We build end-of-line equipment for food and drink packers, and our customers still stack cartons and sacks by hand.
We need a floor-mounted four-axis palletizing robot arm of our own to go into the cells we already sell.

1. Volume is 200 a year. The arm, without its control cabinet, should cost us no more than 16,000 euros to build.
2. Payload is 80 kg, gripper included. It must do 450 cycles an hour: pick, raise, quarter turn, set down and return, with vertical moves of about 900 mm.
3. The tool flange must reach every height from 200 to 1,500 mm above the floor, at every distance from 1,100 to 2,000 mm from the turning axis, over an arc of 270 degrees. The load stays level and can be set down at any heading.
4. Grippers fit ISO 9409-1-125-6-M10. They need 24 V, four signals, and air at 0.5 MPa through an 8 mm hose. No cable or hose may hang along the arm, where cartons catch it.
5. Our floor frames have eight M20 anchors: two on each side of a 496 mm square, 230 mm apart.
6. Supply is 400 V three-phase. The cabinet feeds 5.75 kW of motors in all.
7. It travels in one piece and goes in by hoist, so it may weigh at most 850 kg.
8. The load must not fall when power is cut, or if a belt, chain or coupling in a drive fails.
9. Structure and main bearings should last 20,000 working hours.
10. It works indoors in carton dust, inside a fence with interlocked gates.
11. We are a general machine builder with cutting, bending, welding, turning, milling, grinding and painting. Foundries, forges, plastics moulders and formers, extruders, gear cutters and heat treaters are within reach, as are the usual drive and bearing suppliers.

**Design reasoning**

## What the load asks

Height, distance and turn are three motions, and heading is the fourth. The flange window is 1,300 mm high and 900 mm deep. At 2,000 mm the payload alone makes 80 × 9.81 × 2.0 = 1,570 N m of tilt at the turning axis. At 450 cycles an hour, 20,000 hours is 9 million cycles, so fatigue decides the welds. A quarter turn every few seconds also bends and twists the arm sideways.

## Getting 1,300 mm of lift from a short slide

| Layout | At the brief's limits | Verdict |
|---|---|---|
| Jointed arm, a gear at shoulder and elbow | the shoulder gear holds 1,570 N m plus the arm | two more large reducers; loses on cost |
| Mast with sliding beam | 900 mm of beam sticks out behind when drawn in | takes up the cell |
| Pantograph on two slides | payload asks 80 × 9.81 × 5 = 3.9 kN of a ball screw | chosen |

The forearm is 1,200 mm from elbow to wrist. Its tail sets the magnification:

| Tail | Reach / lift ratio | Slide travel for the window | Payload force on lift |
|---|---|---|---|
| 400 mm | 4 / 3 | 225 / 433 mm | 2.4 kN |
| 240 mm | 6 / 5 | 150 / 260 mm | 3.9 kN |
| 133 mm | 10 / 9 | 90 / 144 mm | 7.1 kN |

The links are 150 mm deep and stand one tail length apart, so 133 mm would make them collide. A 400 mm tail needs a much taller housing. I take 240 mm, with strokes of 240 and 440 mm.

The strokes' corners are not all usable. The controller keeps the elbow between 43 and 137 degrees; at 43 the links are 240 × sin 43° − 150 = 14 mm apart. Between lift pin and wrist that allows 1,018 to 2,568 mm. The window needs 1,132 to 2,356 mm. There the front link stays 33 degrees above level (limit 15) and the forearm within 78 degrees of level (limit 95).

## Holding the arm up without a counterweight

The payload pulls the lift carriage upward. Balancing payload and wrist would take 97 × 5 = 485 kg on the carriage, which breaks the 850 kg limit. So the screw carries the load.

| Axis | Motor and drive | Gives | Asked |
|---|---|---|---|
| Waist | 1.5 kW, belt 2:1, reducer 70:1 | 7.16 × 2 × 70 × 0.8 = 800 N m; 128°/s | peak of 2,400 N m turns about 600 kg m² (estimate) at 4 rad/s² |
| Reach | 1.5 kW, belt 2:1, screw 32 × 16 | 7.16 × 2 × 0.9 × 2π / 0.016 = 5.1 kN; 400 mm/s | 4.1 kN (estimate) |
| Lift | 2 kW, belt 2:1, screw 40 × 12 | 9.55 × 2 × 0.9 × 2π / 0.012 = 9.0 kN; 300 mm/s | up to 8.9 kN (estimate) |
| Wrist | 0.75 kW, gearhead 67:1 | 122 N m; 268°/s | half a turn in 1.4 s with a 600 × 400 mm load: 3.5 kg m² × 6.4 rad/s² = 22 N m |

A 20 mm lead on the lift would give only 5.4 kN, and a 1.5 kW motor there 6.7 kN.

Every motor has a spring brake, but a torn belt would bypass it. Each ball screw therefore carries a second brake on its far end. The lift's holds 30 N m against 8.9 kN × 12 mm / 2π = 17; the reach's holds 20 against 10.4. A switch on each screw's belt opens the stop circuit.

The waist reducer's own bearings carry the robot. They are rated for 5,700 N m of tilt, against an estimated 4,700 at full reach, load and speed.

## Links that are swung sideways

Each of the two long links is a welded box of two 8 mm side plates and two 5 mm webs, with an open fork at each end. The forks are the weak place, so 12 mm doublers line them. At three of the four forks these run 60 mm past the bulkhead into the box. At the rear link's head the side plate's joggle leaves no room for that.

The six main pivots turn on 40 mm pins. Under 12 kN, each half of a link pin sees 6 kN × 50 mm = 300 N m, or 48 MPa. The foot and elbow pins carry loads further out and must be worked out before release. Hubs have two taper roller bearings and two seals. The cap bottoms on the pin, and a shim behind it sets the preload.

Two rods and a triangular plate on the far side keep the wrist upright. Opposite-hand threads on the rods level the flange.

## Rail seats that stay true

A welded frame would need annealing, then machining deep inside a box 400 mm wide. I screw and dowel it from plates instead: a 29 mm deck, two 14 mm walls, two ties and four rail beds, each finished flat before assembly. Where two pieces are drilled apart, the second dowel sits in a slot.

## Materials and processes at 200 a year

| Pieces | Material | Process and what it asks |
|---|---|---|
| Frame, carriages | S235 | cut from plate, the lift carriage also welded, then milled; flat faces, holes drilled in jigs |
| Links | S235 | laser-cut, bent and welded; pivots bored after welding |
| Neck | grey iron | sand cast with no core; opens upward |
| Forearm, wrist body | aluminium A356 | sand cast with draft; windows for core and cables |
| Pins | 42CrMo4 | turned, toughened, ground |
| Spacers, tool flange | C45 | turned |
| Caps, yoke, triangular plate | aluminium 6061 | turned or milled |
| Side shells | ABS | vacuum formed, 4 mm; draft and large radii |
| Front and rear panels | sheet steel | laser-cut and bent |

The cost aim decides the shells. An injection mould for a part over 900 mm long, at an assumed 100,000 euros, adds 500 euros to each robot in the first year.

Motors, reducers, screws, rails, bearings, seals, brakes, shock absorbers and sensors are bought.

## Cables through a turning waist

Two cable trunks, an earth lead and the air hose rise through the reducer's 50 mm bore. They twist over about 0.52 m between a clamp in the bore and one on the wall: 165 / 0.52 = 317 degrees a metre, against a rating of 360. The wrist's lines go on through an energy chain, the front link and the forearm.

## Building and servicing it

1. Base, reducer and neck go together first, then the deck while nothing stands over it.
2. Walls, screws and carriages follow, then links, forearm, triangular plate with the upper rod, wrist and lower rod.
3. Cables are clamped with the waist at zero. Shells and panels go on last.

The panels come off first and open the way to the belts. Changing the waist belt also means disconnecting the cable trunks, the earth lead and the air hose. Each slide has one grease nipple feeding four blocks and the ball nut.

## Check against the brief

| Need | Verdict |
|---|---|
| 1. Cost | not costed; bought drives, formed shells and laser-cut links serve it, but the parts list must be priced against the 16,000 euros |
| 2. 80 kg, 450 cycles/h | to be tested; moves reckoned at 6.7 s of the 8 s; the waist's effective torque over a cycle has first to be worked out against its rated 800 N m |
| 3. Window, arc, heading | met: whole window; 330 degrees; 360 degrees |
| 4. Flange, services | not met: short lengths of cable and hose are in the open at elbow and wrist, and each joint needs a guard over them that clears its swing; the rest is met: six M10 on a 125 mm circle, 24 V and four signals on an eight-pin socket; at the wrist the air ends in a push-in union, since a plain 8 mm pipe would not hold the gripper's hose |
| 5. Anchors | met: eight 22 mm holes on a 496 mm square, 230 mm apart |
| 6. Supply | met: 1.5 + 1.5 + 2 + 0.75 = 5.75 kW |
| 7. Mass, hoist | mass estimated 750 kg, to be weighed; hoisting not met: the lifting eyes stand behind the centre of mass |
| 8. Load stays up | to be tested; on paper each screw's brake holds at least 1.7 times its load |
| 9. 20,000 h | fork roots not met, the rest to be tested once the lives of waist, pivot and rail bearings and ball screws are worked out |
| 10. Dust, fence | to be tested: the main pivots and the wiring boxes are sealed, but screws and rails have only wipers, and rod ends and yoke bushes have no seals |
| 11. Processes | met with shop work, casting, vacuum forming and toughening, but for the junction board, which a circuit-board maker must supply |

On life, the lift's support bearing at a mean 6 kN gives (59 / 6)³ = 951 million turns. At 70 turns a cycle that is 30,000 h, less what the bearing's preload and the belt's side pull take; both still have to be reckoned in. The fork-root welds are tighter: an estimated 52 MPa range against 58 for ten million cycles. A break drops the load, so EN 1993-1-9 asks for a factor of 1.35: 58 / 1.35 = 43 MPa.

Weak spots still open:

- The lift has about 1% of rated force in hand at its worst pose, or 100 N, and that on an estimate. Each kilogram of guard at the wrist takes 9.81 × 5 = 49 N of that, and the thicker doublers may take more. With both on, the lift's effective (r.m.s.) force over a cycle must be reckoned again and stay under the rated 9.0 kN; otherwise the arm must get lighter or the screw's lead finer.
- The twisting trunks are wearing parts; a torsion test must set when they are changed.
- There is no room for bellows at the slide ends; the dust test must show whether rails and screws need extra scrapers.

Hazards that must go:

- The fork roots pass 43 MPa: they need thicker doublers, still to be sized, which add mass. The first robots' fork roots need crack checks in service.
- Fingers can reach the belts, so the fence is essential. For setting up inside it, each belt needs a fixed guard.
- The stroke corners where the front link nears the housing sill, or the forearm folds down at the wrist, are guarded by the controller alone. Limit switches at the foot and wrist pivots must open the stop circuit in time to brake; their angles have to be worked out.
- The lifting eyes stand behind the centre of mass, so the robot hangs nose down. They must move forward over it; its place in the travelling pose has to be worked out.

I haven't drawn any of these changes in the model that follows. The doublers, belt guards, limit switches, lifting eyes and the guards at elbow and wrist all hold up its release.

design.py (build123d, millimetres) builds the pieces and their assembly, and ends with product, the parts list, where each made piece names the folder of its shop programs. Part 1 of 6:

FILE: design.py
"""Four-axis pantograph palletizing robot for 80 kg: waist, reach slide, lift slide and wrist."""

import functools
import math
from collections import defaultdict, namedtuple
from contextlib import contextmanager

from build123d import *


# ---------------------------------------------------------------- linkage
FOREARM, TAIL = 1200, 240  # the pantograph magnifies the reach slide 6 times and the lift slide 5 times
FRONT_LINK = 1100
LEAN = 14  # of both links, backward from upright
LIFT_X, REACH_Z = -150, 658  # the lines on which the two feet slide
WAIST_RANGE, REACH_RANGE, LIFT_RANGE, WRIST_RANGE = (-165, 165), (-40, 200), (-90, 350), (-180, 180)
UPPER_CRANK = 112  # the upper rod's pins lie this far ahead of and above elbow and wrist pivot
LOWER_CRANK = (-125, 64)  # the lower rod's pins, from foot and elbow
PAYLOAD = 80

# ---------------------------------------------------------------- base
PLATE, PLATE_T, PLATE_CORNER = 570, 25, 58
PLATE_EDGE, SHEET_EDGE, TURNED_EDGE = 1, 0.3, 0.5  # cut edges that a hand meets are broken by so much: on the base plate, on laser-cut sheet, on a turned rim
ANCHOR_ROW, ANCHOR_PAIR, ANCHOR_D = 248, 115, 22
RING_D, RING_H, RING_BOLT_R, RING_POCKET, RING_FLOOR = 300, 37, 135, 34, 17
CHANNEL_W, CHANNEL_H, CABLE_BORE, BORE_FLARE = 42, 26, 50, (90, 20)  # the cables' way under the ring
DOWEL_R = 112
REDUCER_Z, REDUCER_TOP = 72, 172
CARRIER_D, CARRIER_BOLT_R, CARRIER_PILOT, INPUT_D = 200, 80, 100, 70
CASE_D, CASE_FLANGE_D, CASE_BOLT_R, CASE_Z, CASE_FLANGE_T = 240, 284, 131, 140, 22
WAIST_RATIO = 70
NECK_Z, NECK_FOOT_D, NECK_D = 65, 252, 336
NECK_BORE, NECK_BOLT_R, NECK_SEAT, NECK_GAP, NECK_RELIEF = 288, 156, 3, 104, 86
REDUCER_PORT_Z, PORT_ACCESS = 98, 22  # the reducer's grease inlet and outlet, and their openings in the neck
STOP_R, STOP_ANGLE, HOME_ANGLE = 205, -28, 224
STOP_FOOT, STOP_ROOT, STOP_POST, STOP_T, STOP_H, STOP_OUTSET, STOP_SCREWS = (110, 30), 48, (32, 36), 60, 120, 7, (43, 16)
STOP_BUFFER, STOP_BUFFER_Z = (30, 15), 103
DOG_HEAD, DOG_FLARE, DOG_ROOT, DOG_TIP, DOG_TAPER, DOG_L, DOG_KEEPER_R = 68, (52, 10), 40, 30, 80, 128, 42
WAIST_LIMIT, WAIST_LIMIT_GAP, LIMIT_PLATE, LIMIT_FEET, LIMIT_DROP = (26, 43), 4, (17, 65, 56), (55, 25), 65  # outward from the dog and to each side of it
HOME_SENSOR, HOME_SENSOR_H = 38, 82
BOX, BOX_Y, BOX_WALL, BOX_ROOF, BOX_MOUTH = (176, 100, 56), 163, 14, 8, (56, 28)  # the connector box stands off the ring, so that the channel drains
GASKET_T, GASKET_SQUEEZE = 2, 0.3
POWER_X, SIGNAL_X, SOCKET_Z, AIR_AT, GLAND_AT = -24, 55, 26, (45, 30), (50, 14)
POWER_FLANGE, POWER_WINDOW, POWER_SCREWS = (113, 43, 4), (86, 35, 5), (103, 32)  # rectangular bulkhead housing of size 16 B
SOCKET_D, SOCKET_FLANGE, SOCKET_SCREWS, SOCKET_TAIL = 28, (38, 3), 30, 10  # round flange socket of shell size 28
Trunk = namedtuple("Trunk", "d x z y rise swing nest clamp")  # x and z in the channel, y in the bore, its bow's corners over the deck and along the far wall, its inset in the fixed loops, x in the near clamp
TRUNKS = {"power": Trunk(18, -11, 13, -4, 52, 5, 0, 84), "signal": Trunk(12, 5, 13, -8, 24, 10, 16, 58), "hose": Trunk(8, 16, 20, 5, 20, 5, 27, 44), "earth": Trunk(7, 16, 7, -4, 36, 20, 36, 32)}
TWIST_RATING, TWIST_BEND = 360, 7.5  # the trunks stand so many degrees a metre each way, in bends of so many diameters' radius
BORE_CLAMP_TOP, BORE_CLAMP_T, BORE_CLAMP_PRESS, BORE_CLAMP_SCREW_Y, BORE_CLAMP_HEAD = 112, 20, 0.1, 19, (7, 4)

# ---------------------------------------------------------------- the rib inside each wall's sloping edge
WALL_RIB, WALL_RIB_AT, WALL_RIB_LEAN = (60, 15, 10), (53, 822), 77

# ---------------------------------------------------------------- frame and slides
# The frame is screwed and dowelled together from milled plates and bars, each finished before it goes in.
DECK_Z, DECK_T = 240, 29
FRAME_REAR, FRAME_FRONT, FRAME_TOP = -448, 326, 1050
WALL_Y, WALL_T, WALL_KNEE, WALL_NOSE, PIN_ACCESS = 200, 14, -150, 650, 100
DECK_SCREWS_X, DECK_DOWELS_X, TIE_FOOT_Y = (-410, -310, -140, -45, 130), (60, -360), (-25, 15)
FRONT_TIE_SCREWS_Z, FRONT_TIE_DOWEL_Z, REAR_TIE_SCREWS_Z, REAR_TIE_DOWEL_Z = (258, 440, 485), 462, (400, 520, 640), 580
DOWEL_D, DOWEL_L, DOWEL_PRESS = 10, 24, 0.03
DOWEL_SLOT_PLAY, DOWEL_SLOT_TRAVEL = 0.02, 1  # of the second dowel of a pair in its slot: across it, and to each side along it
CABLE_WINDOW, CABLE_WINDOW_AT = (120, 80, 20), (80, 325)
SMALL_WINDOW, CHAIN_WINDOW_AT, REAR_WINDOW_AT = (44, 56, 14), (235, 440), (-414, 330)
GUARD_T, GUARD_LIP = 1.5, 4  # rubber edge guard
PULLEY_ACCESS, PULLEY_COVER, PULLEY_COVER_R = 126, (160, 3), 72
WALL_FIXTURE_AT = [(-82, 419), (180, 620)]
TRUNK_LOOPS_X, TRUNK_CLAMP, TRUNK_CLAMP_AT, FAR_CLAMP_AT, TRUNK_Z = (-238, 115), (90, 16, 44), (61, -164), (-84, 152), 300
WALL_CLAMP, WALL_CLAMP_X, WALL_CLAMP_COVER, BOW_Y, BOW_Z = (132, 16, 44), -168, 12, 175, 452  # the trunks' free bow ends in it, the power trunk at this height
CHAIN_Y, CHAIN_R, CHAIN_END, CHAIN_FIXED_X, CHAIN_MOVING_X = -76, 55, (30, 42, 20), 165, 25  # the energy chain of the reach slide
TRAY, TRAY_X, TRAY_SCREWS = (154, 210, 36), 80, (60, 23)
ARM_LINES = {"power": (-12, 8), "encoder": (-3, 6), "sensor": (4, 4), "hose": (12, 8)}  # place in the chain and the clamps, and diameter
TIE_T, FRONT_TIE_TOP, REAR_TIE_TOP, REAR_TIE_H, PORTAL = 19, 500, 660, 280, (200, 180, 30)
RAIL_Y, RAIL_W, RAIL_H, RAIL_PITCH = 160, 28, 26, 80  # profile rail size 30
BLOCK, BLOCK_H, BLOCK_HOLES = (97.4, 60), 45, 40
BED_W, BED_T, BED_SHOULDER = 73, 22, 3
REACH_RAIL, REACH_BED, REACH_RAIL_X, LIFT_RAIL, LIFT_RAIL_FOOT = 510, 430, 110, 730, 272
CARRIAGE_T, CARRIAGE_Y, FLAG_Y = 22, 191, 196
TABLE_DROP, TABLE_HALF, TABLE_NOTCH, REACH_BLOCKS = 86, 102, (-36, 108), (-52, 52)
LIFT_BACKSET, LIFT_LOW, LIFT_HIGH, LIFT_WAIST, LIFT_BLOCKS, LIFT_FLAG = 128, -57, 175, (-54, 80), (-8, 125), 60
LIFT_PLATE_T, LIFT_WAIST_R, LIFT_STOP_INSET = 27, 25, 11  # the lift's buffers and sensors stand so far behind the plate's front
RISER_L, RISER_T = 203, 10  # the lift's rails stand back by so much, clear of the lower rod when the reach overruns inward
ARM_Y, ARM_T, EYE_R = 40, 12, 56  # the plates that carry the steel hubs
SHELF_W, SHELF_L, SHELF_Z, SHELF_SEAT, SHELF_BEVEL = 80, 98, (34, 69), (95, 3), 7
CHEEK_Y, CHEEK_T, CHEEK_R, CHEEK_FOOT, CRANK_R = 110, 20, 54, (-40, 66), 22
CHEEK_SPOTS, CHEEK_DOWELS, RETAINER, RETAINER_SCREW_R = (-10, 48), (-30, 28), (108, 6), 47
BRACKET_W, BRACKET_X = 80, (-38, 10, 35)
REACH_SCREW_Z, REACH_MOTOR_Z = 430, 345
LIFT_SCREW_BACKSET, LIFT_SCREW_Y, LIFT_MOTOR_X = 78, -152, -380
WAIST_MOTOR_ANGLE = 24
MOTOR_PLATE, MOTOR_SLOTS, MOTOR_WINDOW = (140, 190, 12), (45, 82), (146, 136)
SLOT_WASHER = (23, 4)  # DIN 6340, hardened: it bridges the slot under each screw of a motor plate
BELT_PITCH, BELT_W, BELT_MIDDLE, BIG_TEETH, SMALL_TEETH = 8, 30, 46, 44, 22  # round-tooth belts, 2 to 1
WAIST_BELT, REACH_BELT, LIFT_BELT = 100, 70, 90  # teeth
DRIVE_END, KEY, KEY_AT, WRIST_KEY_AT = 20, (6, 28), 38, 19
END_WASHER = (32, 4)
Brake = namedtuple("Brake", "d length hub screw_r")
LIFT_BRAKE, REACH_BRAKE = Brake(92, 44, 40, 40), Brake(100, 27, 34, 43)  # on the far end of each ball screw
BRAKE_SEAT, BRAKE_POST_T, BRAKE_POST_FOOT, BRAKE_POST_SCREW_Y, SHORT_KEY, TAIL_FLOAT = (92, 43, 30), 16, (166, 20), 70, 20, 1
TAIL_BORE, TAIL_BEARING, REACH_TAIL_BEARING = 25, (52, 15), (42, 12)  # 6205 and 6004
THRUST_BEARING, THRUST_CAP_BORE = (72, 38), 60  # the lift screw stands in a two-row 60 degree bearing of the heavy series, 30 x 72 x 38
THRUST_RECESS = 4  # in each of its two caps
BELT_SWITCH, SWITCH_PLUNGER, SWITCH_BLOCK, SWITCH_SCREWS = (44, 40, 16), 24, (20, 40, 34), 25
SWITCH_ROLLER = (19, 6)  # a 626-2Z ball bearing, which runs on the belt's back all the time
LUG, LUG_REACH = (70, 40, 25), 21
LIFT_BUFFER, LIFT_OVERRUN = (40, 20), (22, 33)  # below and above the stroke: the way in which sensor and brakes stop the loaded lift from full speed
DAMPER_THREAD, DAMPER_BODY, DAMPER_ROD, DAMPER_RING, REACH_OVERRUN = (33, 1.5), 83, 55, (40, 6.5), 2  # two shock absorbers wait so far beyond each end of the reach
DAMPER_Y, DAMPER_Z, HOLDER, HOLDER_AT, HOLDER_SCREW_Z = 173, 615, (50, 50, 80), 52, 28
STRIKER, STRIKER_SCREW_X = (60, 30, 60), 17
LIMIT_AT, HOME_AT, FLAG_W = 24, 30, 40  # the sensors lie so far beyond each end of a stroke, which they see 2 after it, and so far inside its first end
DISTRIBUTOR, DISTRIBUTOR_PITCH, REACH_DISTRIBUTOR_AT, LIFT_DISTRIBUTOR_AT, BLOCK_PORT = (24, 72, 20), 12, (84, 30), (160, 112), (42, 36)
BATTERY, BATTERY_Z = (70, 24, 22), 610
EARTH_AT, BOND_AT, BRAKE_GLAND_AT = (-66, 362), (-55, 300), (-160, 900)
CLEAT, CLEAT_SCREWS, CLEAT_X = (16, 84, 14), 36, 76

# ---------------------------------------------------------------- two sealed boxes on the near wall, for 400 V and for signals
ENCLOSURE, ENCLOSURE_WALL, ENCLOSURE_FLOOR, ENCLOSURE_LIFT, ENCLOSURE_FEET, LID_T, LID_BOSS = (222, 146, 50), 4, 9, 12, (119, 62), 5, 14
POWER_BOX_AT, SIGNAL_BOX_AT, POWER_GLAND_H, SIGNAL_GLAND_H = (58, 465), (-150, 755), 40, 48
TERMINALS, TERMINALS_Y = (165, 44, 34), 16
BOARD, BOARD_LIFT, BOARD_PROPS = (170, 104, 1.6), 5, [(-10, 21), (-4, -47)]
GLANDS = {12: (14, 20, 6.5), 20: (22, 24, 13), 32: (34, 30, 21)}  # thread: across flats, height, bore
GLAND_THREAD = 6
Entry = namedtuple("Entry", "side along thread plug", defaults=(12, None))  # a cable's gland, and its plug on the junction board
POWER_ENTRIES = {"earth": Entry("bottom", -86), "lift": Entry("bottom", -62, 20), "reach brake": Entry("bottom", -36), "reach": Entry("bottom", -10, 20), "trunk": Entry("bottom", 26, 32),
                 "waist": Entry("bottom", 62, 20), "wrist": Entry("front", -35, 20), "lift brake": Entry("top", -58)}
SIGNAL_ENTRIES = {"trunk": Entry("bottom", 6, 20, (-10, 8)), "battery": Entry("rear", -33, plug=(-68, -18)),
                  "lift encoder": Entry("bottom", -88, plug=(-57, -37)), "waist encoder": Entry("bottom", 42, plug=(22, -37)), "reach encoder": Entry("bottom", 64, plug=(38, -21)), "wrist encoder": Entry("front", 0, plug=(54, 10)),
                  "lift low": Entry("rear", -11, plug=(-68, -1)), "lift home": Entry("rear", 11, plug=(-68, 16)), "lift high": Entry("rear", 33, plug=(-68, 33)), "lift belt": Entry("bottom", -66, plug=(-38, -20)),
                  "reach in": Entry("front", -44, plug=(68, -21)), "reach home": Entry("front", -22, plug=(68, -6)), "reach out": Entry("front", 44, plug=(62, 39)), "reach belt": Entry("bottom", 86, plug=(62, -37)),
                  "waist left": Entry("bottom", -44, plug=(-26, -37)), "waist right": Entry("bottom", -22, plug=(-14, -20)), "links": Entry("front", 22, plug=(68, 25))}

# ---------------------------------------------------------------- ball screws and motors
BallScrew = namedtuple("BallScrew", "d lead thread journal bearing nut nut_l flange flange_t flats circle angles square unit_circle")  # bearing: its two faces, from the face that carries the motor
REACH_SCREW, REACH_SPIGOT = BallScrew(32, 16, 367, 25, (-5, 25), 50, 62, 80, 12, 62, 65, (0, 45, 135), 80, 80), 63
LIFT_SCREW = BallScrew(40, 12, 650, 30, (DECK_T + THRUST_RECESS - THRUST_BEARING[1], DECK_T + THRUST_RECESS), 63, 93, 93, 14, 70, 78, (15, 45, 135, 165), 93, 95)
NUT_PLAY = 0.5  # each nut finds its screw's line before its flange is tightened
Motor = namedtuple("Motor", "square length shaft shaft_l pilot circle screw")
WAIST_MOTOR = REACH_MOTOR = Motor(130, 215, 22, 62, 110, 145, 8)
LIFT_MOTOR = WAIST_MOTOR._replace(length=240)
WRIST_MOTOR = Motor(80, 128, 19, 35, 70, 90, 5)

# ---------------------------------------------------------------- links and pivots
LINK_W, LINK_FOOT_R, SIDE_T, WEB_T = 150, 55, 8, 5
FORK_Y, WAIST_Y, EAR_Y = 100, 80, 80  # outside of the forks, outside of the links' waists, inside of the ears
FRONT_JOGGLE, REAR_JOGGLE, FLARE, JOGGLE_L, JOGGLE_R = 275, 212, 626, 52, 16  # down from the top pivot
BOX_START, BOX_END, BULKHEAD_T = 200, 900, 6
DOUBLER_W, DOUBLER_LAP = 138, 60  # a fork's doubler runs on so far into the box, between the webs
COVER_SPAN, COVER_T = (268, 572), 2
LINK_BUFFER, LINK_BUFFERS_AT, LINK_SENSOR_AT, LINK_SENSOR_TIP = (40, 10), (400, 700), 550, 4  # between the links, down from the elbow
BOSS_D, BOSS_NECK = 86, 70
DOUBLER_HOLE = BOSS_D + 0.3
HUB_Y, HUB_D, HUB_BORE = 60, 88, 60
PIN_D, PIN_PLAY, SPACER_D, SPACER_EDGE, SPACER_RING, COLLAR, CHEEK_GAP = 40, 0.02, 50, 0.6, 4, (58, 3), 14
SHIM = 1  # behind each cap; made up from rings of 0.1 to 1 until the bearings have their preload
TAPER, TAPER_Y, SEAL, SEAL_Y = (68, 19, 14.5), 30, (72, 8), 51  # bearing 32008 and seal 50 x 72 x 8
PRESS = 0.04  # the outer rings' seats are P7
CHEEK_BEARING, FLOAT = (80, 18), 0.02  # 6208; a floating outer ring has so much play
CAP_D, CAP_T, CAP_PILOT, CAP_RELIEF = 88, 8, 3, 0.5
FAR_CAP_D = 70  # on the wrist's far side, where the upper rod passes when the lift overruns
FOREARM_R, FOREARM_TOP, HUMP = 54, 160, ((-25, 60), (135, 200))  # x and radius of the hump's two corners
FOREARM_WALL, FOREARM_EDGE, FOREARM_DRAFT, FOREARM_BOSS = 8, 10, 1.2, 46
FOREARM_WINDOWS, FOREARM_WINDOW = (-130, 95, 600, 1105), (64, 50, 15)  # in the underside, for core and cables
TRIANGLE_Y, TRIANGLE_T, TRIANGLE_R = 105, 25, 62
TRIANGLE_HUB_HALF, TRIANGLE_FLANGE, TRIANGLE_SCREW_R = 32, (120, 12), 52
FOREARM_NIPPLE_INSET, FOREARM_NIPPLE_Y = 15, -25  # the grease nipples in its underside lie beside the cables, the two at the ends inward of their pivots
ROD_D, ROD_THREAD, ROD_START, BALL_W, WASHER_T, JAM_NUT = 22, 16, 44, 21, 3, 8
NUT_RELIEF = (20, 2)  # width and depth of the groove round each rod end's bolt in which the corners of its jam nut swing
STUD_L, STUD_IN, STUD_SHOWS = 70, 24, 4  # one nut locks the stud in the yoke, the other the upper rod on the stud

# ---------------------------------------------------------------- wrist
WRIST_X, WRIST_R, WRIST_WALL, WRIST_BOTTOM, WRIST_LIP = 118, 75, 10, -111, 8
WRIST_EYE_R, LUG_R, LUG_Y, PAD_Y, WRIST_DRAFT = 55, 25, 55, (63, 76), 1.2
GEARHEAD_D, GEARHEAD_TOP, GEARHEAD_FLANGE, GEARHEAD_BOLT_R, WRIST_RATIO = 110, -61, (140, 16), 62, 67
OUTPUT_D, OUTPUT_Z, OUTPUT_BOLT_R, OUTPUT_PILOT = 80, -131, 29, 40
FLANGE_D, FLANGE_T, FLANGE_HUB = 200, 10, 2
ZERO_SCREW_R, ZERO_SCREW_ANGLE = 88, 165  # its head, on top of the flange, marks the wrist's zero
TOOL_CIRCLE, TOOL_PILOT, TOOL_RECESS = 125, (160, 8), (80, 8)  # ISO 9409-1-125-6-M10: 160 h8 outside and 80 H7 inside
YOKE_TAIL, YOKE_TOP, YOKE_EAR, YOKE_SLOT, YOKE_PLAY = 72, 40, 17, (77, 27), 0.2
YOKE_PIN_D, YOKE_PIN_END, BUSH = 20, 16, (23, 15)
SMALL_CAP = (38, 5)
GRIPPER_SOCKET, SPOT_FACE = (70, 36), (22, 1.5)  # on the far side
PIPE_D, PIPE_WALL, PIPE_X, PIPE_SPAN, CLAMP, CLAMP_Z = 8, 1, 208, (-66, 16), (26, 34, 22), -28

# ---------------------------------------------------------------- housing; outlines are x, z and corner radius, clockwise
RIM = [(-432, 161, 35), (-492, 338, 40), (-492, 1068, 110), (-120, 1068, 130), (435, 768, 120), (435, 350, 40), (400, 258, 60), (303, 161, 35)]
PANEL = [(-416, 336, 25), (-424, 359.6, 30), (-424, 905, 55), (-180, 905, 70), (272, 660.7, 50), (272, 364, 30), (266.3, 349, 30), (253.3, 336, 25)]
SLOT_Y, RIM_Y, PANEL_Y, RIM_DRAFT, RIM_R, PANEL_R, SHELL_T = 160, 215, 290, 3, 20, 25, 4
RIB_Z, RIB_PITCH, RIB_H, RIB_R, RIB_BEND = 388, 62, 5, 28, 26
VENT, VENT_X, VENT_Z, VENT_PITCH = (204, 18), -8, 218, 36
POSTS, TAB_POST, POST_D, INSERT = [(-398, 690), (-398, 860), (230, 620)], (-98, 358), 28, (9, 12)
KEYHOLE, SHELL_SLIDE, TAB_W, TAB_T = (11, 18), 12, 24, 2  # each shell hooks into its wall, and its tab is screwed fast through two of the vents
SHEET_T, SHEET_INSET, FRONT_SILL, SEAM = 3, 2, 633, 0.5  # the panels' inside lies so far within the shells' edges
REAR_SILL, PANEL_BRACKET, NECK_CLEAR = 840, (316, 40), 172
FRONT_FEET, REAR_FEET = [(140, -135), (280, -15)], [(-270, 120), (-235, 0)]  # stand-offs under the deck
EYE_X, EYE_Z, EYE_RING, EYE_SHANK = -203, 1076, (50, 11), 18
EYE_BLOCK, EYE_NECK, EYE_FOOT_Z, EYE_SCREWS = (70, 30, 45), 32, 1005, (20, 15)

# ---------------------------------------------------------------- places that follow from the sizes
UP, DOWN, FAR, NEAR, FRONT, REAR = (Vector(v) for v in ((0, 0, 1), (0, 0, -1), (0, 1, 0), (0, -1, 0), (1, 0, 0), (-1, 0, 0)))
ALONG = Vector(-math.sin(math.radians(LEAN)), 0, math.cos(math.radians(LEAN)))
REAR_LINK = FRONT_LINK * (1 + TAIL / FOREARM)
LIFT_PIN = Vector(LIFT_X, 0, REACH_Z - (REAR_LINK - FRONT_LINK) * ALONG.Z)
KNEE_PIN = LIFT_PIN + ALONG * (REAR_LINK - FRONT_LINK)
FOOT_PIN = KNEE_PIN + FRONT * TAIL
TAIL_PIN = LIFT_PIN + ALONG * REAR_LINK
ELBOW_PIN = TAIL_PIN + FRONT * TAIL
WRIST_PIN = ELBOW_PIN + FRONT * FOREARM
UPPER_ARM, LOWER_ARM = Vector(UPPER_CRANK, 0, UPPER_CRANK), Vector(LOWER_CRANK[0], 0, LOWER_CRANK[1])
DECK_TOP, WALL_OUT, TIE_FACE = DECK_Z + DECK_T, WALL_Y + WALL_T, FRAME_FRONT + TIE_T
REACH_SEAT = REACH_Z - TABLE_DROP - CARRIAGE_T - BLOCK_H
LIFT_SEAT = LIFT_X - LIFT_BACKSET - LIFT_PLATE_T - RISER_T - BLOCK_H
LIFT_PLATE_X = LIFT_X - LIFT_BACKSET - LIFT_STOP_INSET
LOWER_ROD_Y, UPPER_ROD_Y = CHEEK_Y + CHEEK_T + WASHER_T + BALL_W / 2, TRIANGLE_Y - WASHER_T - BALL_W / 2
NUT_RELIEF_R = ROD_START - JAM_NUT / 2
LOWER_ROD_L, UPPER_ROD_L = FRONT_LINK - 2 * ROD_START, FOREARM - ROD_START - YOKE_TAIL - STUD_SHOWS - 2 * JAM_NUT
YOKE_END = 2 * UPPER_ROD_Y - YOKE_SLOT[0]
CONE_Y, CHEEK_BEARING_Y = TAPER_Y + TAPER[1], FORK_Y + CHEEK_GAP
OUTER_CAP_Y = CHEEK_BEARING_Y + CHEEK_BEARING[1] + SHIM + SPACER_RING + CAP_PILOT
TRIANGLE_HUB_Y = FORK_Y + COLLAR[1] + TRIANGLE_HUB_HALF
TRIANGLE_CAP_Y = TRIANGLE_HUB_Y + TRIANGLE_HUB_HALF + CAP_PILOT
PIN_LENGTHS = {"Link pin": 2 * (FORK_Y - CAP_PILOT), "Foot pin": 2 * (OUTER_CAP_Y - CAP_PILOT), "Elbow pin": FORK_Y + TRIANGLE_CAP_Y - 2 * CAP_PILOT, "Wrist pin": 2 * (PAD_Y[1] - CAP_PILOT)}
SPACER_LENGTHS = {"Long spacer": FORK_Y - CAP_PILOT - SHIM - CONE_Y, "Short spacer": PAD_Y[1] - CAP_PILOT - SHIM - CONE_Y, "Collar spacer": FORK_Y + SPACER_RING - CONE_Y,
                  "Foot spacer": CHEEK_GAP - SPACER_RING, "Spacer ring": SPACER_RING}


def polar(r, degrees, z=0):
    return Vector(r * math.cos(math.radians(degrees)), r * math.sin(math.radians(degrees)), z)


def ring(r, count, z=0, start=0, about=(0, 0, 0)):
    return [polar(r, start + 360 * k / count, z) + about for k in range(count)]


def pitch_radius(teeth):
    return teeth * BELT_PITCH / (2 * math.pi)


def belt_lean(centres):
    """Of a belt's runs to the line between its pulleys, in radians."""
    return math.asin((pitch_radius(BIG_TEETH) - pitch_radius(SMALL_TEETH)) / centres)


def belt_centres(teeth):
    """The distance between the pulleys that a belt of so many teeth spans."""
    big, small, centres = pitch_radius(BIG_TEETH), pitch_radius(SMALL_TEETH), 200
    for _ in range(20):
        lean = belt_lean(centres)
        centres = (teeth * BELT_PITCH - big * (math.pi + 2 * lean) - small * (math.pi - 2 * lean)) / (2 * math.cos(lean))
    return centres


WAIST_AT, WAIST_MOTOR_AT = Vector(0, 0, DECK_Z), polar(belt_centres(WAIST_BELT), WAIST_MOTOR_ANGLE, DECK_Z)
LIFT_SCREW_AT = Vector(LIFT_X - LIFT_SCREW_BACKSET, LIFT_SCREW_Y, DECK_Z)
LIFT_MOTOR_AT = Vector(LIFT_MOTOR_X, LIFT_SCREW_Y + math.sqrt(belt_centres(LIFT_BELT) ** 2 - (LIFT_MOTOR_X - LIFT_SCREW_AT.X) ** 2), DECK_Z)
REACH_SCREW_AT = Vector(TIE_FACE, 0, REACH_SCREW_Z)
REACH_MOTOR_AT = Vector(TIE_FACE, -math.sqrt(belt_centres(REACH_BELT) ** 2 - (REACH_SCREW_Z - REACH_MOTOR_Z) ** 2), REACH_MOTOR_Z)
BRAKE_Z = DECK_Z + LIFT_SCREW.bearing[1] + LIFT_SCREW.thread + BRAKE_SEAT[2]
FRONT_SKIN, REAR_SKIN = RIM[5][0] + RIM_DRAFT - SHEET_INSET, RIM[1][0] - RIM_DRAFT + SHEET_INSET  # inside of the two panels
BRACKET_REACH = FRONT_SKIN - FRAME_FRONT - TIE_T / 2
STANDOFF_L = DECK_Z - (RIM[0][1] - RIM_DRAFT + SHEET_INSET)
DOG_AT = polar(STOP_R, STOP_ANGLE + 180, DECK_Z)


# ---------------------------------------------------------------- sketches and features
def at(origin, z=UP, x=None):
    """A place with its z axis, and its x axis where that matters."""
    return Location(Plane(origin, x_dir=x, z_dir=z))


def side(y):
    """The plane of a side view: the sketch's x and y are the robot's x and z."""
    return Plane.XZ.offset(-y)


def rounded(corners):
    """A face through corners (x, y) or (x, y, radius)."""
    spots, marks, edges = [Vector(*c[:2]) for c in corners], [], []
    for k, (spot, corner) in enumerate(zip(spots, corners)):
        back, on = (spots[k - 1] - spot).normalized(), (spots[(k + 1) % len(spots)] - spot).normalized()
        r, half = corner[2] if len(corner) > 2 else 0, math.radians(back.get_angle(on)) / 2
        marks.append([spot + back * (r / math.tan(half)), spot + (back + on).normalized() * (r / math.sin(half) - r), spot + on * (r / math.tan(half))] if r else [spot])
    for mark, following in zip(marks, marks[1:] + marks[:1]):
        if len(mark) > 1:
            edges.append(Edge.make_three_point_arc(*mark))
        edges.append(Edge.make_line(mark[-1], following[0]))
    return Face(Wire(edges))


def oblong(x0, x1, y0, y1, r=0):
    return rounded([(x0, y0, r), (x1, y0, r), (x1, y1, r), (x0, y1, r)])


def centred(size, r=0, x=0, y=0):
    return oblong(x - size[0] / 2, x + size[0] / 2, y - size[1] / 2, y + size[1] / 2, r)


def wrapped(circles):
    """The face that a taut band makes round circles (x, y, radius), clockwise."""
    runs, edges = [], []
    for (x0, y0, r0), (x1, y1, r1) in zip(circles, circles[1:] + circles[:1]):
        span = Vector(x1 - x0, y1 - y0)
        out = span.normalized().rotate(Axis.Z, math.degrees(math.acos((r0 - r1) / span.length)))
        runs.append((Vector(x0, y0) + out * r0, Vector(x1, y1) + out * r1))
    for (start, end), (following, _) in zip(runs, runs[1:] + runs[:1]):
        edges.append(Edge.make_line(start, end))
        if (following - end).length > 1e-6:
            edges.append(Edge.make_tangent_arc(end, end - start, following))
    return Face(Wire(edges))


def shifted(corners, by, closed=True):
    """Corners (x, y, radius) moved to the left of their way: outward, for a clockwise outline."""
    spots, moved = [Vector(*c[:2]) for c in corners], []
    for k, (spot, corner) in enumerate(zip(spots, corners)):
        ways = [(b - a).normalized() for a, b, there in ((spots[k - 1], spot, k > 0), (spot, spots[(k + 1) % len(spots)], k < len(spots) - 1)) if closed or there]
        left = [Vector(-w.Y, w.X) for w in (ways[0], ways[-1])]
        spot += (left[0] + left[1]) * (by / (1 + left[0].dot(left[1])))
        moved.append((spot.X, spot.Y, corner[2] and corner[2] - math.copysign(1, ways[0].cross(ways[-1]).Z) * by))
    return moved


def strip(path, t):
    """The section of a bent sheet, about its middle line."""
    return rounded(shifted(path, t / 2, False) + shifted(path, -t / 2, False)[::-1])


def slab(face, y0, y1, mode=Mode.ADD):
    extrude(side(y0) * face, amount=y1 - y0, dir=FAR, mode=mode)


def layer(face, z0, z1, mode=Mode.ADD):
    extrude(Plane.XY.offset(z0) * face, amount=z1 - z0, dir=UP, mode=mode)


def upright(face, x0, x1, mode=Mode.ADD):
    extrude(Plane.YZ.offset(x0) * face, amount=x1 - x0, dir=FRONT, mode=mode)


def rim_edges(faces):
    """Where the two sides of a sheet, given as their faces, meet its cut rim."""
    edges = [edge for face in faces for edge in face.edges()]
    return [edge for edge in edges if edges.count(edge) == 1]


def peg(start, way, d, length, mode=Mode.ADD):
    add(Solid.make_cylinder(d / 2, length, Plane(start, z_dir=way)), mode=mode)


def spun(profile, place=Location()):
    """A profile of (diameter, z) turned about the z axis of a place."""
    return place * Solid.revolve(Face(Wire.make_polygon([(d / 2, 0, z) for d, z in profile])), 360, Axis.Z)


def turned(profile):
    with BuildPart() as piece:
        with BuildSketch(Plane.XZ):
            with BuildLine():
                Polyline(*[(d / 2, z) for d, z in profile], close=True)
            make_face()
        revolve(axis=Axis.Z)
    return piece.part


def sleeve(bore, d, z0, z1, edge=0):
    """The profile of a plain ring, with broken edges."""
    if not edge:
        return [(bore, z0), (d, z0), (d, z1), (bore, z1)]
    return [(bore + 2 * edge, z0), (d - 2 * edge, z0), (d, z0 + edge), (d, z1 - edge), (d - 2 * edge, z1), (bore + 2 * edge, z1), (bore, z1 - edge), (bore, z0 + edge)]


def hexagon(flats):
    return rounded([(p.X, p.Y) for p in ring(flats / math.sqrt(3), 6)])


# ---------------------------------------------------------------- holes
PITCH = {3: 0.5, 4: 0.7, 5: 0.8, 6: 1, 8: 1.25, 10: 1.5, 12: 1.75, 16: 2}
CLEARANCE = {3: 3.4, 4: 4.5, 5: 5.5, 6: 6.6, 8: 9, 10: 11, 12: 13.5, 16: 17.5}
COUNTERBORE = {5: (10, 6), 6: (11, 7), 8: (15, 10), 10: (18, 11), 12: (20, 13)}
LEAD_IN, REAMER_ROOM = 0.8, 0.6
Bore = namedtuple("Bore", "kind size at way depth through pitch left along", defaults=(None,))


def holes(kind, size, spots, way, depth, through=True, pitch=None, left=False):
    """kind: plain, reamed or seat (bored, with a lead-in) by diameter; clear, sunk, countersunk or tapped by thread."""
    return [Bore(kind, size, Vector(spot), way, depth, through, pitch or PITCH.get(size), left) for spot in spots]


def dowel_pair(first, second):
    """The first hole stays round and locates. The second becomes a slot along their line: it sets the angle, and takes up the error in their distance."""
    return [first, second._replace(kind="slot", size=DOWEL_D + DOWEL_SLOT_PLAY, along=second.at - first.at)]


def slot_outline(hole):
    return at(hole.at, hole.way, hole.along) * wrapped([(x * DOWEL_SLOT_TRAVEL, 0, hole.size / 2) for x in (-1, 1)])


def hole_profile(hole):
    size, end = hole.size, hole.depth + 0.5 * hole.through
    if hole.kind == "sunk":
        head, sink = COUNTERBORE[size]
        return [(head, 0), (head, sink), (CLEARANCE[size], sink), (CLEARANCE[size], end)]
    if hole.kind == "countersunk":
        return [(2.24 * size, 0), (CLEARANCE[size], (2.24 * size - CLEARANCE[size]) / 2), (CLEARANCE[size], end)]
    if hole.kind == "seat":
        return [(size + 2 * LEAD_IN, 0), (size, LEAD_IN), (size, end)]
    if hole.kind == "tapped" and not hole.through:
        return [(size, 0), (size, end), (size - hole.pitch, end), (size - hole.pitch, end + 3 * hole.pitch)]
    if hole.kind == "reamed" and not hole.through:
        return [(size, 0), (size, end + REAMER_ROOM), (0.2, end + REAMER_ROOM + 0.3 * (size - 0.2))]
    d = CLEARANCE[size] if hole.kind == "clear" else size
    return [(d, 0), (d, end)]


def cut_holes(table):
    for h in table:
        if h.kind == "slot":
            extrude(slot_outline(h), amount=h.depth, dir=h.way, mode=Mode.SUBTRACT)
    for kind in dict.fromkeys((h.kind, h.size) for h in table if h.kind != "slot"):
        tools = [(hole_profile(h), at(h.at, h.way)) for h in table if (h.kind, h.size) == kind]
        add([spun([(0, 0), *profile, (0, profile[-1][1])], place) for profile, place in tools], mode=Mode.SUBTRACT)


def under(table, place=Location()):
    """Where the screws of these holes come out on the other side."""
    return [(place * Pos(h.at + h.way * h.depth)).position for h in table]


def way_of(place, way=UP):
    return (place * Pos(way)).position - place.position


def spot_of(place, *point):
    return (place * Pos(*point)).position


def local(spots, place):
    return [(place.inverse() * Pos(spot)).position for spot in spots]


# ================================================================ bought parts
CAP_HEADS = {3: (5.5, 2.5), 4: (7, 3), 5: (8.5, 4), 6: (10, 5), 8: (13, 6), 10: (16, 8), 12: (18, 10), 16: (24, 14)}  # across, key
LOW_HEADS = {4: (7.6, 2.5), 5: (9.5, 3), 6: (10.5, 4), 8: (14, 5), 10: (17.5, 6)}


def make_screw(standard):
    family, size = standard.split(" M")
    d, length = map(int, size.split("x"))
    tip = [(0, -length), (0.85 * d, -length), (d, 0.075 * d - length)]
    if family == "ISO4762":
        head, key = CAP_HEADS[d]
        rest = [(d, 0), (head, 0), (head, 0.9 * d), (head - 0.2 * d, d), (0, d)]
    elif family == "ISO7380":
        head, key = LOW_HEADS[d]
        rest = [(d, 0), (head, 0), (head, 0.08 * d), (0.9 * head, 0.22 * d), (0.7 * head, 0.42 * d), (0.45 * head, 0.55 * d), (0, 0.55 * d)]
    elif family == "ISO10642":
        key, rest = LOW_HEADS[d][1], [(d, -0.62 * d), (2.24 * d, 0), (0, 0)]
    else:
        key, rest = d / 2, [(d, 0), (0, 0)]
    with BuildPart() as screw:
        add(spun(tip + rest))
        layer(hexagon(key), rest[-1][1] - 0.42 * d, rest[-1][1], Mode.SUBTRACT)
    return screw.part


def make_nut(d, flats, height):
    with BuildPart() as nut:
        layer(hexagon(flats), 0, height)
        peg((0, 0, 0), UP, d, height, Mode.SUBTRACT)
    return nut.part


def make_standoff(d, flats, length):
    """Hexagon stand-off: its stud points down from z = 0."""
    with BuildPart() as standoff:
        layer(hexagon(flats), 0, length)
        peg((0, 0, 0), DOWN, d, 2 * d)
        peg((0, 0, length), DOWN, d, min(2.5 * d, length - 1), Mode.SUBTRACT)
    return standoff.part


def make_stud():
    return turned([(0, 0), (ROD_THREAD, 0), (ROD_THREAD, 0.6 - STUD_L), (ROD_THREAD - 1.2, -STUD_L), (0, -STUD_L)])


def make_dowel():
    return turned([(0, 0), (DOWEL_D - 2, 0), (DOWEL_D, 1), (DOWEL_D, DOWEL_L - 1), (DOWEL_D - 2, DOWEL_L), (0, DOWEL_L)])


def make_buffer(d, length):
    return turned([(0, -10), (10, -10), (10, 0), (d, 0), (d, length - 3), (d - 6, length), (0, length)])


def make_damper():
    """Hydraulic shock absorber; the button of its rod stands at z = 0."""
    d, end = DAMPER_THREAD[0], DAMPER_ROD + DAMPER_BODY
    return turned([(10.05, DAMPER_ROD), (d - 2, DAMPER_ROD), (d, DAMPER_ROD + 1), (d, end - 1), (d - 2, end), (0, end), (0, DAMPER_ROD + 40), (10.05, DAMPER_ROD + 40)])


def make_damper_rod():
    return turned([(0, 0), (23, 0), (25, 1), (25, 13), (10, 13), (10, DAMPER_ROD + 15), (0, DAMPER_ROD + 15)])


def make_ring_nut(bore, d, z0, z1):
    with BuildPart() as nut:
        add(spun(sleeve(bore, d, z0, z1)))
        with PolarLocations(d / 2, 4):
            Box(4, 5, 50, mode=Mode.SUBTRACT)
    return nut.part


def make_shoulder_screw():
    """ISO 7379, 10 x 16 with thread M8; its shoulder stands on z = 0."""
    top = WALL_T + TAB_T
    with BuildPart() as screw:
        add(spun([(0, -13), (6.8, -13), (8, -12.4), (8, 0), (10, 0), (10, top), (16, top), (16, top + 6), (14, top + 7), (0, top + 7)]))
        layer(hexagon(5), top + 3, top + 7, Mode.SUBTRACT)
    return screw.part


# -- lubrication
ELBOW_MOUTH = Vector(11, 0, 7)
DISTRIBUTOR_HOLES = holes("clear", 5, [(0, y * (DISTRIBUTOR[1] / 2 - 5), DISTRIBUTOR[2]) for y in (-1, 1)], DOWN, DISTRIBUTOR[2])
DISTRIBUTOR_OUTLETS = [Vector(DISTRIBUTOR[0] / 2, k * DISTRIBUTOR_PITCH, DISTRIBUTOR[2] / 2) for k in range(-2, 3)]


def grease_port(spots, way):
    return holes("tapped", 6, spots, way, 7.5, False)


DISTRIBUTOR_INLET = grease_port([(0, 0, DISTRIBUTOR[2])], DOWN)


def make_grease_nipple():
    """DIN 71412 A, M6."""
    with BuildPart() as nipple:
        add(spun([(0, -5.5), (4.8, -5.5), (6, -4.9), (6, 3), (4.9, 4.4), (4.9, 5.8), (6.5, 6.8), (6.5, 7.9), (3.2, 10.5), (2, 10.5), (2, 10), (0, 10)]))
        layer(Rot(0, 0, 30) * hexagon(7), 0, 3)
        with Locations((0, 0, 9.6)):
            Sphere(0.9)  # the ball that closes it
        peg((0, 0, 3), DOWN, 2.5, 10, Mode.SUBTRACT)
    return nipple.part


def make_grease_elbow():
    """It swivels on its thread; the tube leaves along +x."""
    with BuildPart() as elbow:
        add(spun([(0, -5), (6, -5), (6, 0), (9, 0), (9, 11), (8, 11.5), (0, 11.5)]))
        peg(ELBOW_MOUTH, REAR, 7.5, ELBOW_MOUTH.X)
        peg(ELBOW_MOUTH, REAR, 4, 5, Mode.SUBTRACT)
    return elbow.part


def make_distributor():
    with BuildPart() as block:
        layer(centred(DISTRIBUTOR, 2), 0, DISTRIBUTOR[2])
        cut_holes(DISTRIBUTOR_HOLES + DISTRIBUTOR_INLET + holes("plain", 4, DISTRIBUTOR_OUTLETS, REAR, 6, False))
    return block.part


END_WASHER_HOLE = holes("clear", 8, [(0, 0, END_WASHER[1])], DOWN, END_WASHER[1])


def end_tap(z, way):
    """In a shaft's end, for the screw of its end washer."""
    return holes("tapped", 8, [(0, 0, z)], way, 19, False)


def make_key(length=KEY[1]):
    with BuildPart() as key:
        with BuildSketch():
            SlotOverall(length, KEY[0])
        extrude(amount=KEY[0])
    return key.part


def key_place(shaft_d, z):
    """A key lies on the shaft's +y side, 3.5 deep (DIN 6885)."""
    return at((0, shaft_d / 2 - 3.5, z), FAR, UP)


def keyway(shaft_d, z, length=KEY[1]):
    return key_place(shaft_d, z) * make_key(length)


# -- pivots
def taper_race(z):
    return 56.4 + 0.49 * z


def make_taper_cup():
    d, _, width = TAPER
    return turned([(taper_race(0), 0), (d - 2, 0), (d, 1), (d, width), (taper_race(width), width)])


def make_taper_cone():
    """Inner ring, with its rollers and cage drawn as one cone."""
    width = TAPER[1]
    return turned([(PIN_D, 0), (47, 0), (47, 2), (taper_race(2) - 0.08, 2), (taper_race(15) - 0.08, 15), (55, 16.5), (55, width), (PIN_D + 2, width), (PIN_D, width - 1)])


def make_seal():
    d, width = SEAL
    return turned([(53.5, 0), (d - 1.5, 0), (d, 0.8), (d, width - 0.8), (d - 1.5, width), (66, width), (66, 2.2), (55, 2.2), (55, 7.5), (53.6, 7.5), (SPACER_D, 5.8), (53.3, 2.2)])


def raceway(bearing, shaft, play=0):
    """The inner ring's outside, with the groove in which the balls run."""
    d, width = bearing
    rim = shaft + 0.32 * (d - shaft) + play
    return [(rim, 0.6), (rim, 0.3 * width), (rim - 3, 0.3 * width + play), (rim - 3, 0.7 * width - play), (rim, 0.7 * width), (rim, width - 0.6)]


def make_inner_ring(bearing, shaft=PIN_D):
    race = raceway(bearing, shaft)
    plain = sleeve(shaft, race[0][0], 0, bearing[1], 0.3)
    return turned(plain[:3] + race[1:-1] + plain[3:])


def make_outer_ring(bearing, shaft=PIN_D):
    """With its balls and seals, which lie a little below the faces."""
    d, width = bearing
    land = d - 0.3 * (d - shaft)
    return turned([(land, 0.6), (land, 0), (d - 1, 0), (d, 0.5), (d, width - 0.5), (d - 1, width), (land, width), (land, width - 0.6), *raceway(bearing, shaft, 0.1)[::-1]])

def make_rod_end():
    with BuildPart() as body:
        peg((0, -7.5, 0), FAR, 42, 15)
        fillet(body.edges().filter_by(GeomType.CIRCLE), 2.2)
        add(spun([(0, -17.6), (18.5, -17.6), (18, -23), (ROD_THREAD, -26), (ROD_THREAD, -64), (13.2, -66), (0, -66)]))
        Sphere(14.32, mode=Mode.SUBTRACT)
    return body.part


def make_rod_end_ball():
    with BuildPart() as ball:
        Sphere(14.29)
        Box(30, BALL_W, 30, mode=Mode.INTERSECT)
        peg((0, -BALL_W, 0), FAR, ROD_THREAD, 2 * BALL_W, Mode.SUBTRACT)
    return ball.part


# -- rails
def rail_section(play):
    w, waist, h = RAIL_W / 2 + play, 10.25 + play, RAIL_H
    half = [(w, -play), (w, 0.45 * h), (waist, 0.58 * h), (waist, 0.68 * h), (w, 0.8 * h), (w, 0.95 * h + play), (w - 1.3, h + play)]
    return rounded(half + [(-y, z) for y, z in half[::-1]])


RAIL_SEAT = 14  # steel under the heads of the rail's screws


def rail_spots(length, z=0):
    count = (length - RAIL_PITCH // 2) // RAIL_PITCH + 1
    return [Vector((k - (count - 1) / 2) * RAIL_PITCH, 0, z) for k in range(count)]


def make_rail(length):
    with BuildPart() as rail:
        upright(rail_section(0), -length / 2, length / 2)
        cut_holes(holes("clear", 8, rail_spots(length, RAIL_H), DOWN, RAIL_H) + holes("plain", 14, rail_spots(length, RAIL_H), DOWN, RAIL_H - RAIL_SEAT, False))
    return rail.part


BLOCK_TAPS = holes("tapped", 8, ring(BLOCK_HOLES / math.sqrt(2), 4, BLOCK_H, 45), DOWN, 10, False)
BLOCK_PORTS = grease_port([(x * BLOCK_PORT[0], 1 - BLOCK[1] / 2, BLOCK_PORT[1]) for x in (-1, 1)], FAR)  # in the side of each end cap; only the one in use is pierced


def make_block():
    with BuildPart() as block:
        layer(centred((70, BLOCK[1])), 6, BLOCK_H)
        layer(centred((BLOCK[0], BLOCK[1] - 2)), 6, BLOCK_H - 2)  # end caps with wipers
        upright(rail_section(0.15), -BLOCK[0], BLOCK[0], Mode.SUBTRACT)
        cut_holes(BLOCK_TAPS + BLOCK_PORTS)
    return block.part


# -- ball screws: z runs inward from the face that carries the fixed bearing
LOCK_NUT_T, UNIT_FLANGE_T, PULLEY_END = 12, 12, 64
BRAKE_START, REACH_TAIL = BRAKE_Z - DECK_Z, REACH_SCREW.bearing[1] + REACH_SCREW.thread
BRAKE_KEY_AT, BRAKE_END = BRAKE_START + LIFT_BRAKE.length / 2, BRAKE_START + LIFT_BRAKE.length
REACH_HUB_L = REACH_BRAKE.length + TAIL_FLOAT
REACH_KEY_AT, REACH_END = REACH_TAIL + REACH_HUB_L / 2, REACH_TAIL + REACH_HUB_L + REACH_TAIL_BEARING[1]


def lock_span(s):
    return s.bearing[0] - LOCK_NUT_T, s.bearing[0]


def screw_taps(s):
    return end_tap(-PULLEY_END, UP) + end_tap(BRAKE_END if s is LIFT_SCREW else REACH_END, DOWN)


def make_ball_screw(s):
    """Each goes on beyond its thread, into a brake and a floating bearing."""
    start, shoulder, top = lock_span(s)[0], s.bearing[1], s.bearing[1] + s.thread
    head = [(0, -PULLEY_END), (DRIVE_END - 1, -PULLEY_END), (DRIVE_END, 0.5 - PULLEY_END), (DRIVE_END, start), (s.journal, start), (s.journal, shoulder), (s.d, shoulder), (s.d, top)]
    if s is LIFT_SCREW:
        tail, end, key = [(TAIL_BORE, top), (TAIL_BORE, BRAKE_START - 0.5), (TAIL_BORE - 1, BRAKE_START), (DRIVE_END, BRAKE_START)], BRAKE_END, keyway(DRIVE_END, BRAKE_KEY_AT)
    else:
        tail, end, key = [(DRIVE_END, top)], REACH_END, keyway(DRIVE_END, REACH_KEY_AT, SHORT_KEY)
    with BuildPart() as screw:
        add(spun(head + tail + [(DRIVE_END, end - 0.5), (DRIVE_END - 1, end), (0, end)]))
        add([keyway(DRIVE_END, -KEY_AT), key], mode=Mode.SUBTRACT)
        cut_holes(screw_taps(s))
    return screw.part


def nut_holes(s):
    return holes("clear", 8, [polar(s.circle / 2, a, s.flange_t) for half in s.angles for a in (half, half + 180)], DOWN, s.flange_t)


def nut_port(s):
    return grease_port([(0, s.flats / 2, s.flange_t / 2)], NEAR)


def make_ball_nut(s):
    """Its flange seats on z = 0 and its body points down."""
    with BuildPart() as nut:
        peg((0, 0, 0), UP, s.flange, s.flange_t)
        layer(centred((2 * s.flange, s.flats)), 0, s.flange_t, Mode.INTERSECT)
        peg((0, 0, 0), DOWN, s.nut, s.nut_l - s.flange_t)
        peg((0, 0, s.flange_t), DOWN, s.d + 0.4, s.nut_l, Mode.SUBTRACT)
        cut_holes(nut_holes(s) + nut_port(s))
    return nut.part


def unit_holes(s):
    return holes("clear", 8, ring(s.unit_circle / 2, 4, -UNIT_FLANGE_T, 45), UP, UNIT_FLANGE_T)


def make_fixed_unit(s):
    with BuildPart() as unit:
        layer(centred((s.square, s.square), 8), -UNIT_FLANGE_T, 0)
        peg((0, 0, 0), UP, REACH_SPIGOT, s.bearing[1])
        peg((0, 0, -UNIT_FLANGE_T), UP, s.journal + 10.1, 50, Mode.SUBTRACT)
        peg((0, 0, s.bearing[0] + 1), DOWN, s.journal + 32, 10, Mode.SUBTRACT)
        cut_holes(unit_holes(s))
    return unit.part


def make_fixed_rings(s):
    return turned(sleeve(s.journal, s.journal + 10, *s.bearing))


def make_lock_nut(s):
    return make_ring_nut(s.journal, s.journal + 14, *lock_span(s))


def brake_holes(b):
    return holes("clear", 6, ring(b.screw_r, 3, b.length, 30), DOWN, b.length)


def make_brake(b):
    with BuildPart() as brake:
        add(spun(sleeve(b.hub + 0.2, b.d, 0, b.length, 0.5)))
        cut_holes(brake_holes(b))
    return brake.part


def make_brake_hub(b, length):
    with BuildPart() as hub:
        add(spun(sleeve(DRIVE_END, b.hub, 0, length, 0.5)))
        layer(oblong(-KEY[0] / 2, KEY[0] / 2, 0, DRIVE_END / 2 + 2.8), 0, length, Mode.SUBTRACT)
    return hub.part


# -- servo motors: the flange's face is z = 0, the shaft points down
MOTOR_FLANGE_T, PLUG_L, PLUG_X, ENCODER_D, ENCODER_L = 12, 22, (-51, 22), 72, 30


def motor_holes(m):
    return holes("clear", m.screw, ring(m.circle / 2, 4, MOTOR_FLANGE_T, 45), DOWN, MOTOR_FLANGE_T)


def motor_plugs(m):
    """Mouths of the power and the encoder socket, and the way they face."""
    if m is WRIST_MOTOR:
        return [(Vector(-m.square / 2 - 8, y, m.length - drop), DOWN) for y, drop in ((-10, ENCODER_L + PLUG_L), (10, 10))]
    return [(Vector(x, 0, m.length + PLUG_L), UP) for x in PLUG_X]


def add_socket(m, which, base):
    """A round socket that stands on the base's height, or on the small motor a square one that hangs from it at the side."""
    mouth, way = motor_plugs(m)[which]
    if m is WRIST_MOTOR:
        layer(oblong(mouth.X - 6, -m.square / 4, mouth.Y - 8, mouth.Y + 8, 2), mouth.Z, base)
    else:
        peg(mouth, -way, 26, mouth.Z - base)


def encoder_holes(m):
    return holes("countersunk", 4, ring(ENCODER_D / 2 - 8, 2, m.length, 90), DOWN, ENCODER_L)


def encoder_taps(m):
    return holes("tapped", 4, under(encoder_holes(m)), DOWN, 7, False)


def make_motor(m):
    half, notch, back = m.square / 2, m.circle / math.sqrt(8) - m.screw - 1, m.length - ENCODER_L
    quarter = [Vector(half, notch), Vector(notch, notch), Vector(notch, half)]
    with BuildPart() as motor:
        layer(centred((m.square, m.square), m.screw), 0, MOTOR_FLANGE_T)
        layer(rounded([(*tuple(p.rotate(Axis.Z, a))[:2], 3) for a in range(0, 360, 90) for p in quarter]), MOTOR_FLANGE_T, back)
        peg((0, 0, 0), DOWN, m.pilot, 4)
        add_socket(m, 0, back)
        peg((0, 0, -4), UP, m.shaft + 0.1, m.length, Mode.SUBTRACT)
        peg((0, 0, 20), UP, 0.5 * m.square + 1, m.length - 60, Mode.SUBTRACT)
        cut_holes(motor_holes(m) + encoder_taps(m))
    return motor.part


def make_encoder(m):
    """On the back of its motor, over the end of the shaft."""
    back = m.length - ENCODER_L
    with BuildPart() as encoder:
        add(spun([(m.shaft + 0.1, back), (ENCODER_D, back), (ENCODER_D, m.length - 1), (ENCODER_D - 2, m.length), (0, m.length), (0, back + 10), (m.shaft + 0.1, back + 10)]))
        add_socket(m, 1, m.length)
        cut_holes(encoder_holes(m))
    return encoder.part


def rotor_taps(m):
    return [] if m is WRIST_MOTOR else end_tap(-m.shaft_l, UP)


def make_rotor(m):
    with BuildPart() as rotor:
        peg((0, 0, -m.shaft_l), UP, m.shaft, m.shaft_l + m.length - 21)
        peg((0, 0, 20.1), UP, 0.5 * m.square, m.length - 60.2)
        add(keyway(m.shaft, -KEY_AT if m is not WRIST_MOTOR else -WRIST_KEY_AT), mode=Mode.SUBTRACT)
        cut_holes(rotor_taps(m))
    return rotor.part


# -- belts and pulleys: z = 0 is the motor's face here too
BELT_LAND, BELT_BACK, PULLEY_HUB_Z, SET_SCREW_Z, SET_SCREW_L = 0.69, 1.55, -18, -23, 10


def set_screw_hole(bore):
    return holes("tapped", 6, [(bore / 2 + 12, 0, SET_SCREW_Z)], REAR, 13)


def make_pulley(teeth, bore):
    tip, low, high = pitch_radius(teeth) - BELT_LAND, -BELT_MIDDLE - BELT_W / 2 - 1, -BELT_MIDDLE + BELT_W / 2 + 1
    groove = [Vector(tip - 0.12, -3.2), Vector(tip - 2.7, -2.2), Vector(tip - 3.7, -1), Vector(tip - 3.7, 1), Vector(tip - 2.7, 2.2), Vector(tip - 0.12, 3.2)]
    groove = [p * min(1, (tip - 0.02) / p.length) for p in groove]
    with BuildPart() as pulley:
        layer(rounded([tuple(p.rotate(Axis.Z, 360 * k / teeth))[:2] for k in range(teeth) for p in groove]), low, high)
        peg((0, 0, high), UP, bore + 24, PULLEY_HUB_Z - high)
        if teeth == BIG_TEETH:
            peg((0, 0, low), DOWN, 2 * tip + 8, 2)
            peg((0, 0, high), UP, 2 * tip + 8, 2)
        peg((0, 0, 0), DOWN, bore, 70, Mode.SUBTRACT)
        layer(oblong(-KEY[0] / 2, KEY[0] / 2, 0, bore / 2 + 2.8), -70, 0, Mode.SUBTRACT)
        cut_holes(set_screw_hole(bore))
    return pulley.part


def make_belt(teeth):
    """Round the big pulley at the origin and the small one on +x."""
    big, small, centres = pitch_radius(BIG_TEETH), pitch_radius(SMALL_TEETH), belt_centres(teeth)
    lean = belt_lean(centres)
    wrap, run = big * (math.pi / 2 + lean), centres * math.cos(lean)

    def point(s, out):
        """s along the pitch line from the back of the big pulley, to either side."""
        a = abs(s)
        turn = math.pi - a / big if a < wrap else math.pi / 2 - lean - max(a - wrap - run, 0) / small
        share = min(max((a - wrap) / run, 0), 1)
        r = big + (small - big) * share + out
        return centres * share + r * math.cos(turn), math.copysign(1, s) * r * math.sin(turn)

    tooth = [(-2.9, 0), (-1.7, 2.7), (0, 3.2), (1.7, 2.7), (2.9, 0)]
    length = teeth * BELT_PITCH
    inside = [point((k * BELT_PITCH + s + length / 2) % length - length / 2, -BELT_LAND - depth) for k in range(teeth) for s, depth in tooth]
    with BuildPart() as belt:
        layer(wrapped([(0, 0, big + BELT_BACK), (centres, 0, small + BELT_BACK)]), -BELT_MIDDLE - BELT_W / 2, -BELT_MIDDLE + BELT_W / 2)
        layer(rounded(inside), -70, 0, Mode.SUBTRACT)
    return belt.part


# -- waist reducer: the carrier stands still, the case turns
CARRIER_HOLES = holes("sunk", 12, ring(CARRIER_BOLT_R, 8, REDUCER_TOP, 22.5), DOWN, REDUCER_TOP - REDUCER_Z)
CASE_HOLES = holes("clear", 10, ring(CASE_BOLT_R, 12, CASE_Z + CASE_FLANGE_T), DOWN, CASE_FLANGE_T)
CASE_INLET = holes("tapped", 6, [(0, CASE_D / 2, REDUCER_PORT_Z)], NEAR, (CASE_D - CARRIER_D) / 2)
CASE_OUTLET = holes("tapped", 10, [(-CASE_D / 2, 0, REDUCER_PORT_Z)], FRONT, (CASE_D - CARRIER_D) / 2, pitch=1)
MAIN_BEARING = (222, 106, 142)  # diameter, from, to


def make_carrier():
    """With the tube that shields the cables from the input shaft."""
    d, low, high = MAIN_BEARING
    with BuildPart() as carrier:
        add(spun([(CABLE_BORE, REDUCER_Z + 4), (CARRIER_PILOT, REDUCER_Z + 4), (CARRIER_PILOT, REDUCER_Z), (CARRIER_D, REDUCER_Z), (CARRIER_D, low), (d, low), (d, high), (CARRIER_D, high), (CARRIER_D, REDUCER_TOP),
                  (INPUT_D + 0.1, REDUCER_TOP), (INPUT_D + 0.1, high), (INPUT_D + 20.1, high), (INPUT_D + 20.1, low), (CABLE_BORE + 5, low), (CABLE_BORE + 5, DECK_TOP), (CABLE_BORE, DECK_TOP)]))
        cut_holes(CARRIER_HOLES)
    return carrier.part


def make_tube_bush():
    """The trunks leave the reducer's tube over its rounded mouth."""
    with BuildPart() as bush:
        add(spun([(CABLE_BORE - 6, -12), (CABLE_BORE - 1, -12), (CABLE_BORE, -11), (CABLE_BORE, 0), (CABLE_BORE + 6, 0), (CABLE_BORE + 6, 6), (CABLE_BORE - 6, 6)]))
        fillet(bush.edges().filter_by(GeomType.CIRCLE).group_by(Axis.Z)[-1].sort_by(SortBy.RADIUS)[0], 4)
    return bush.part
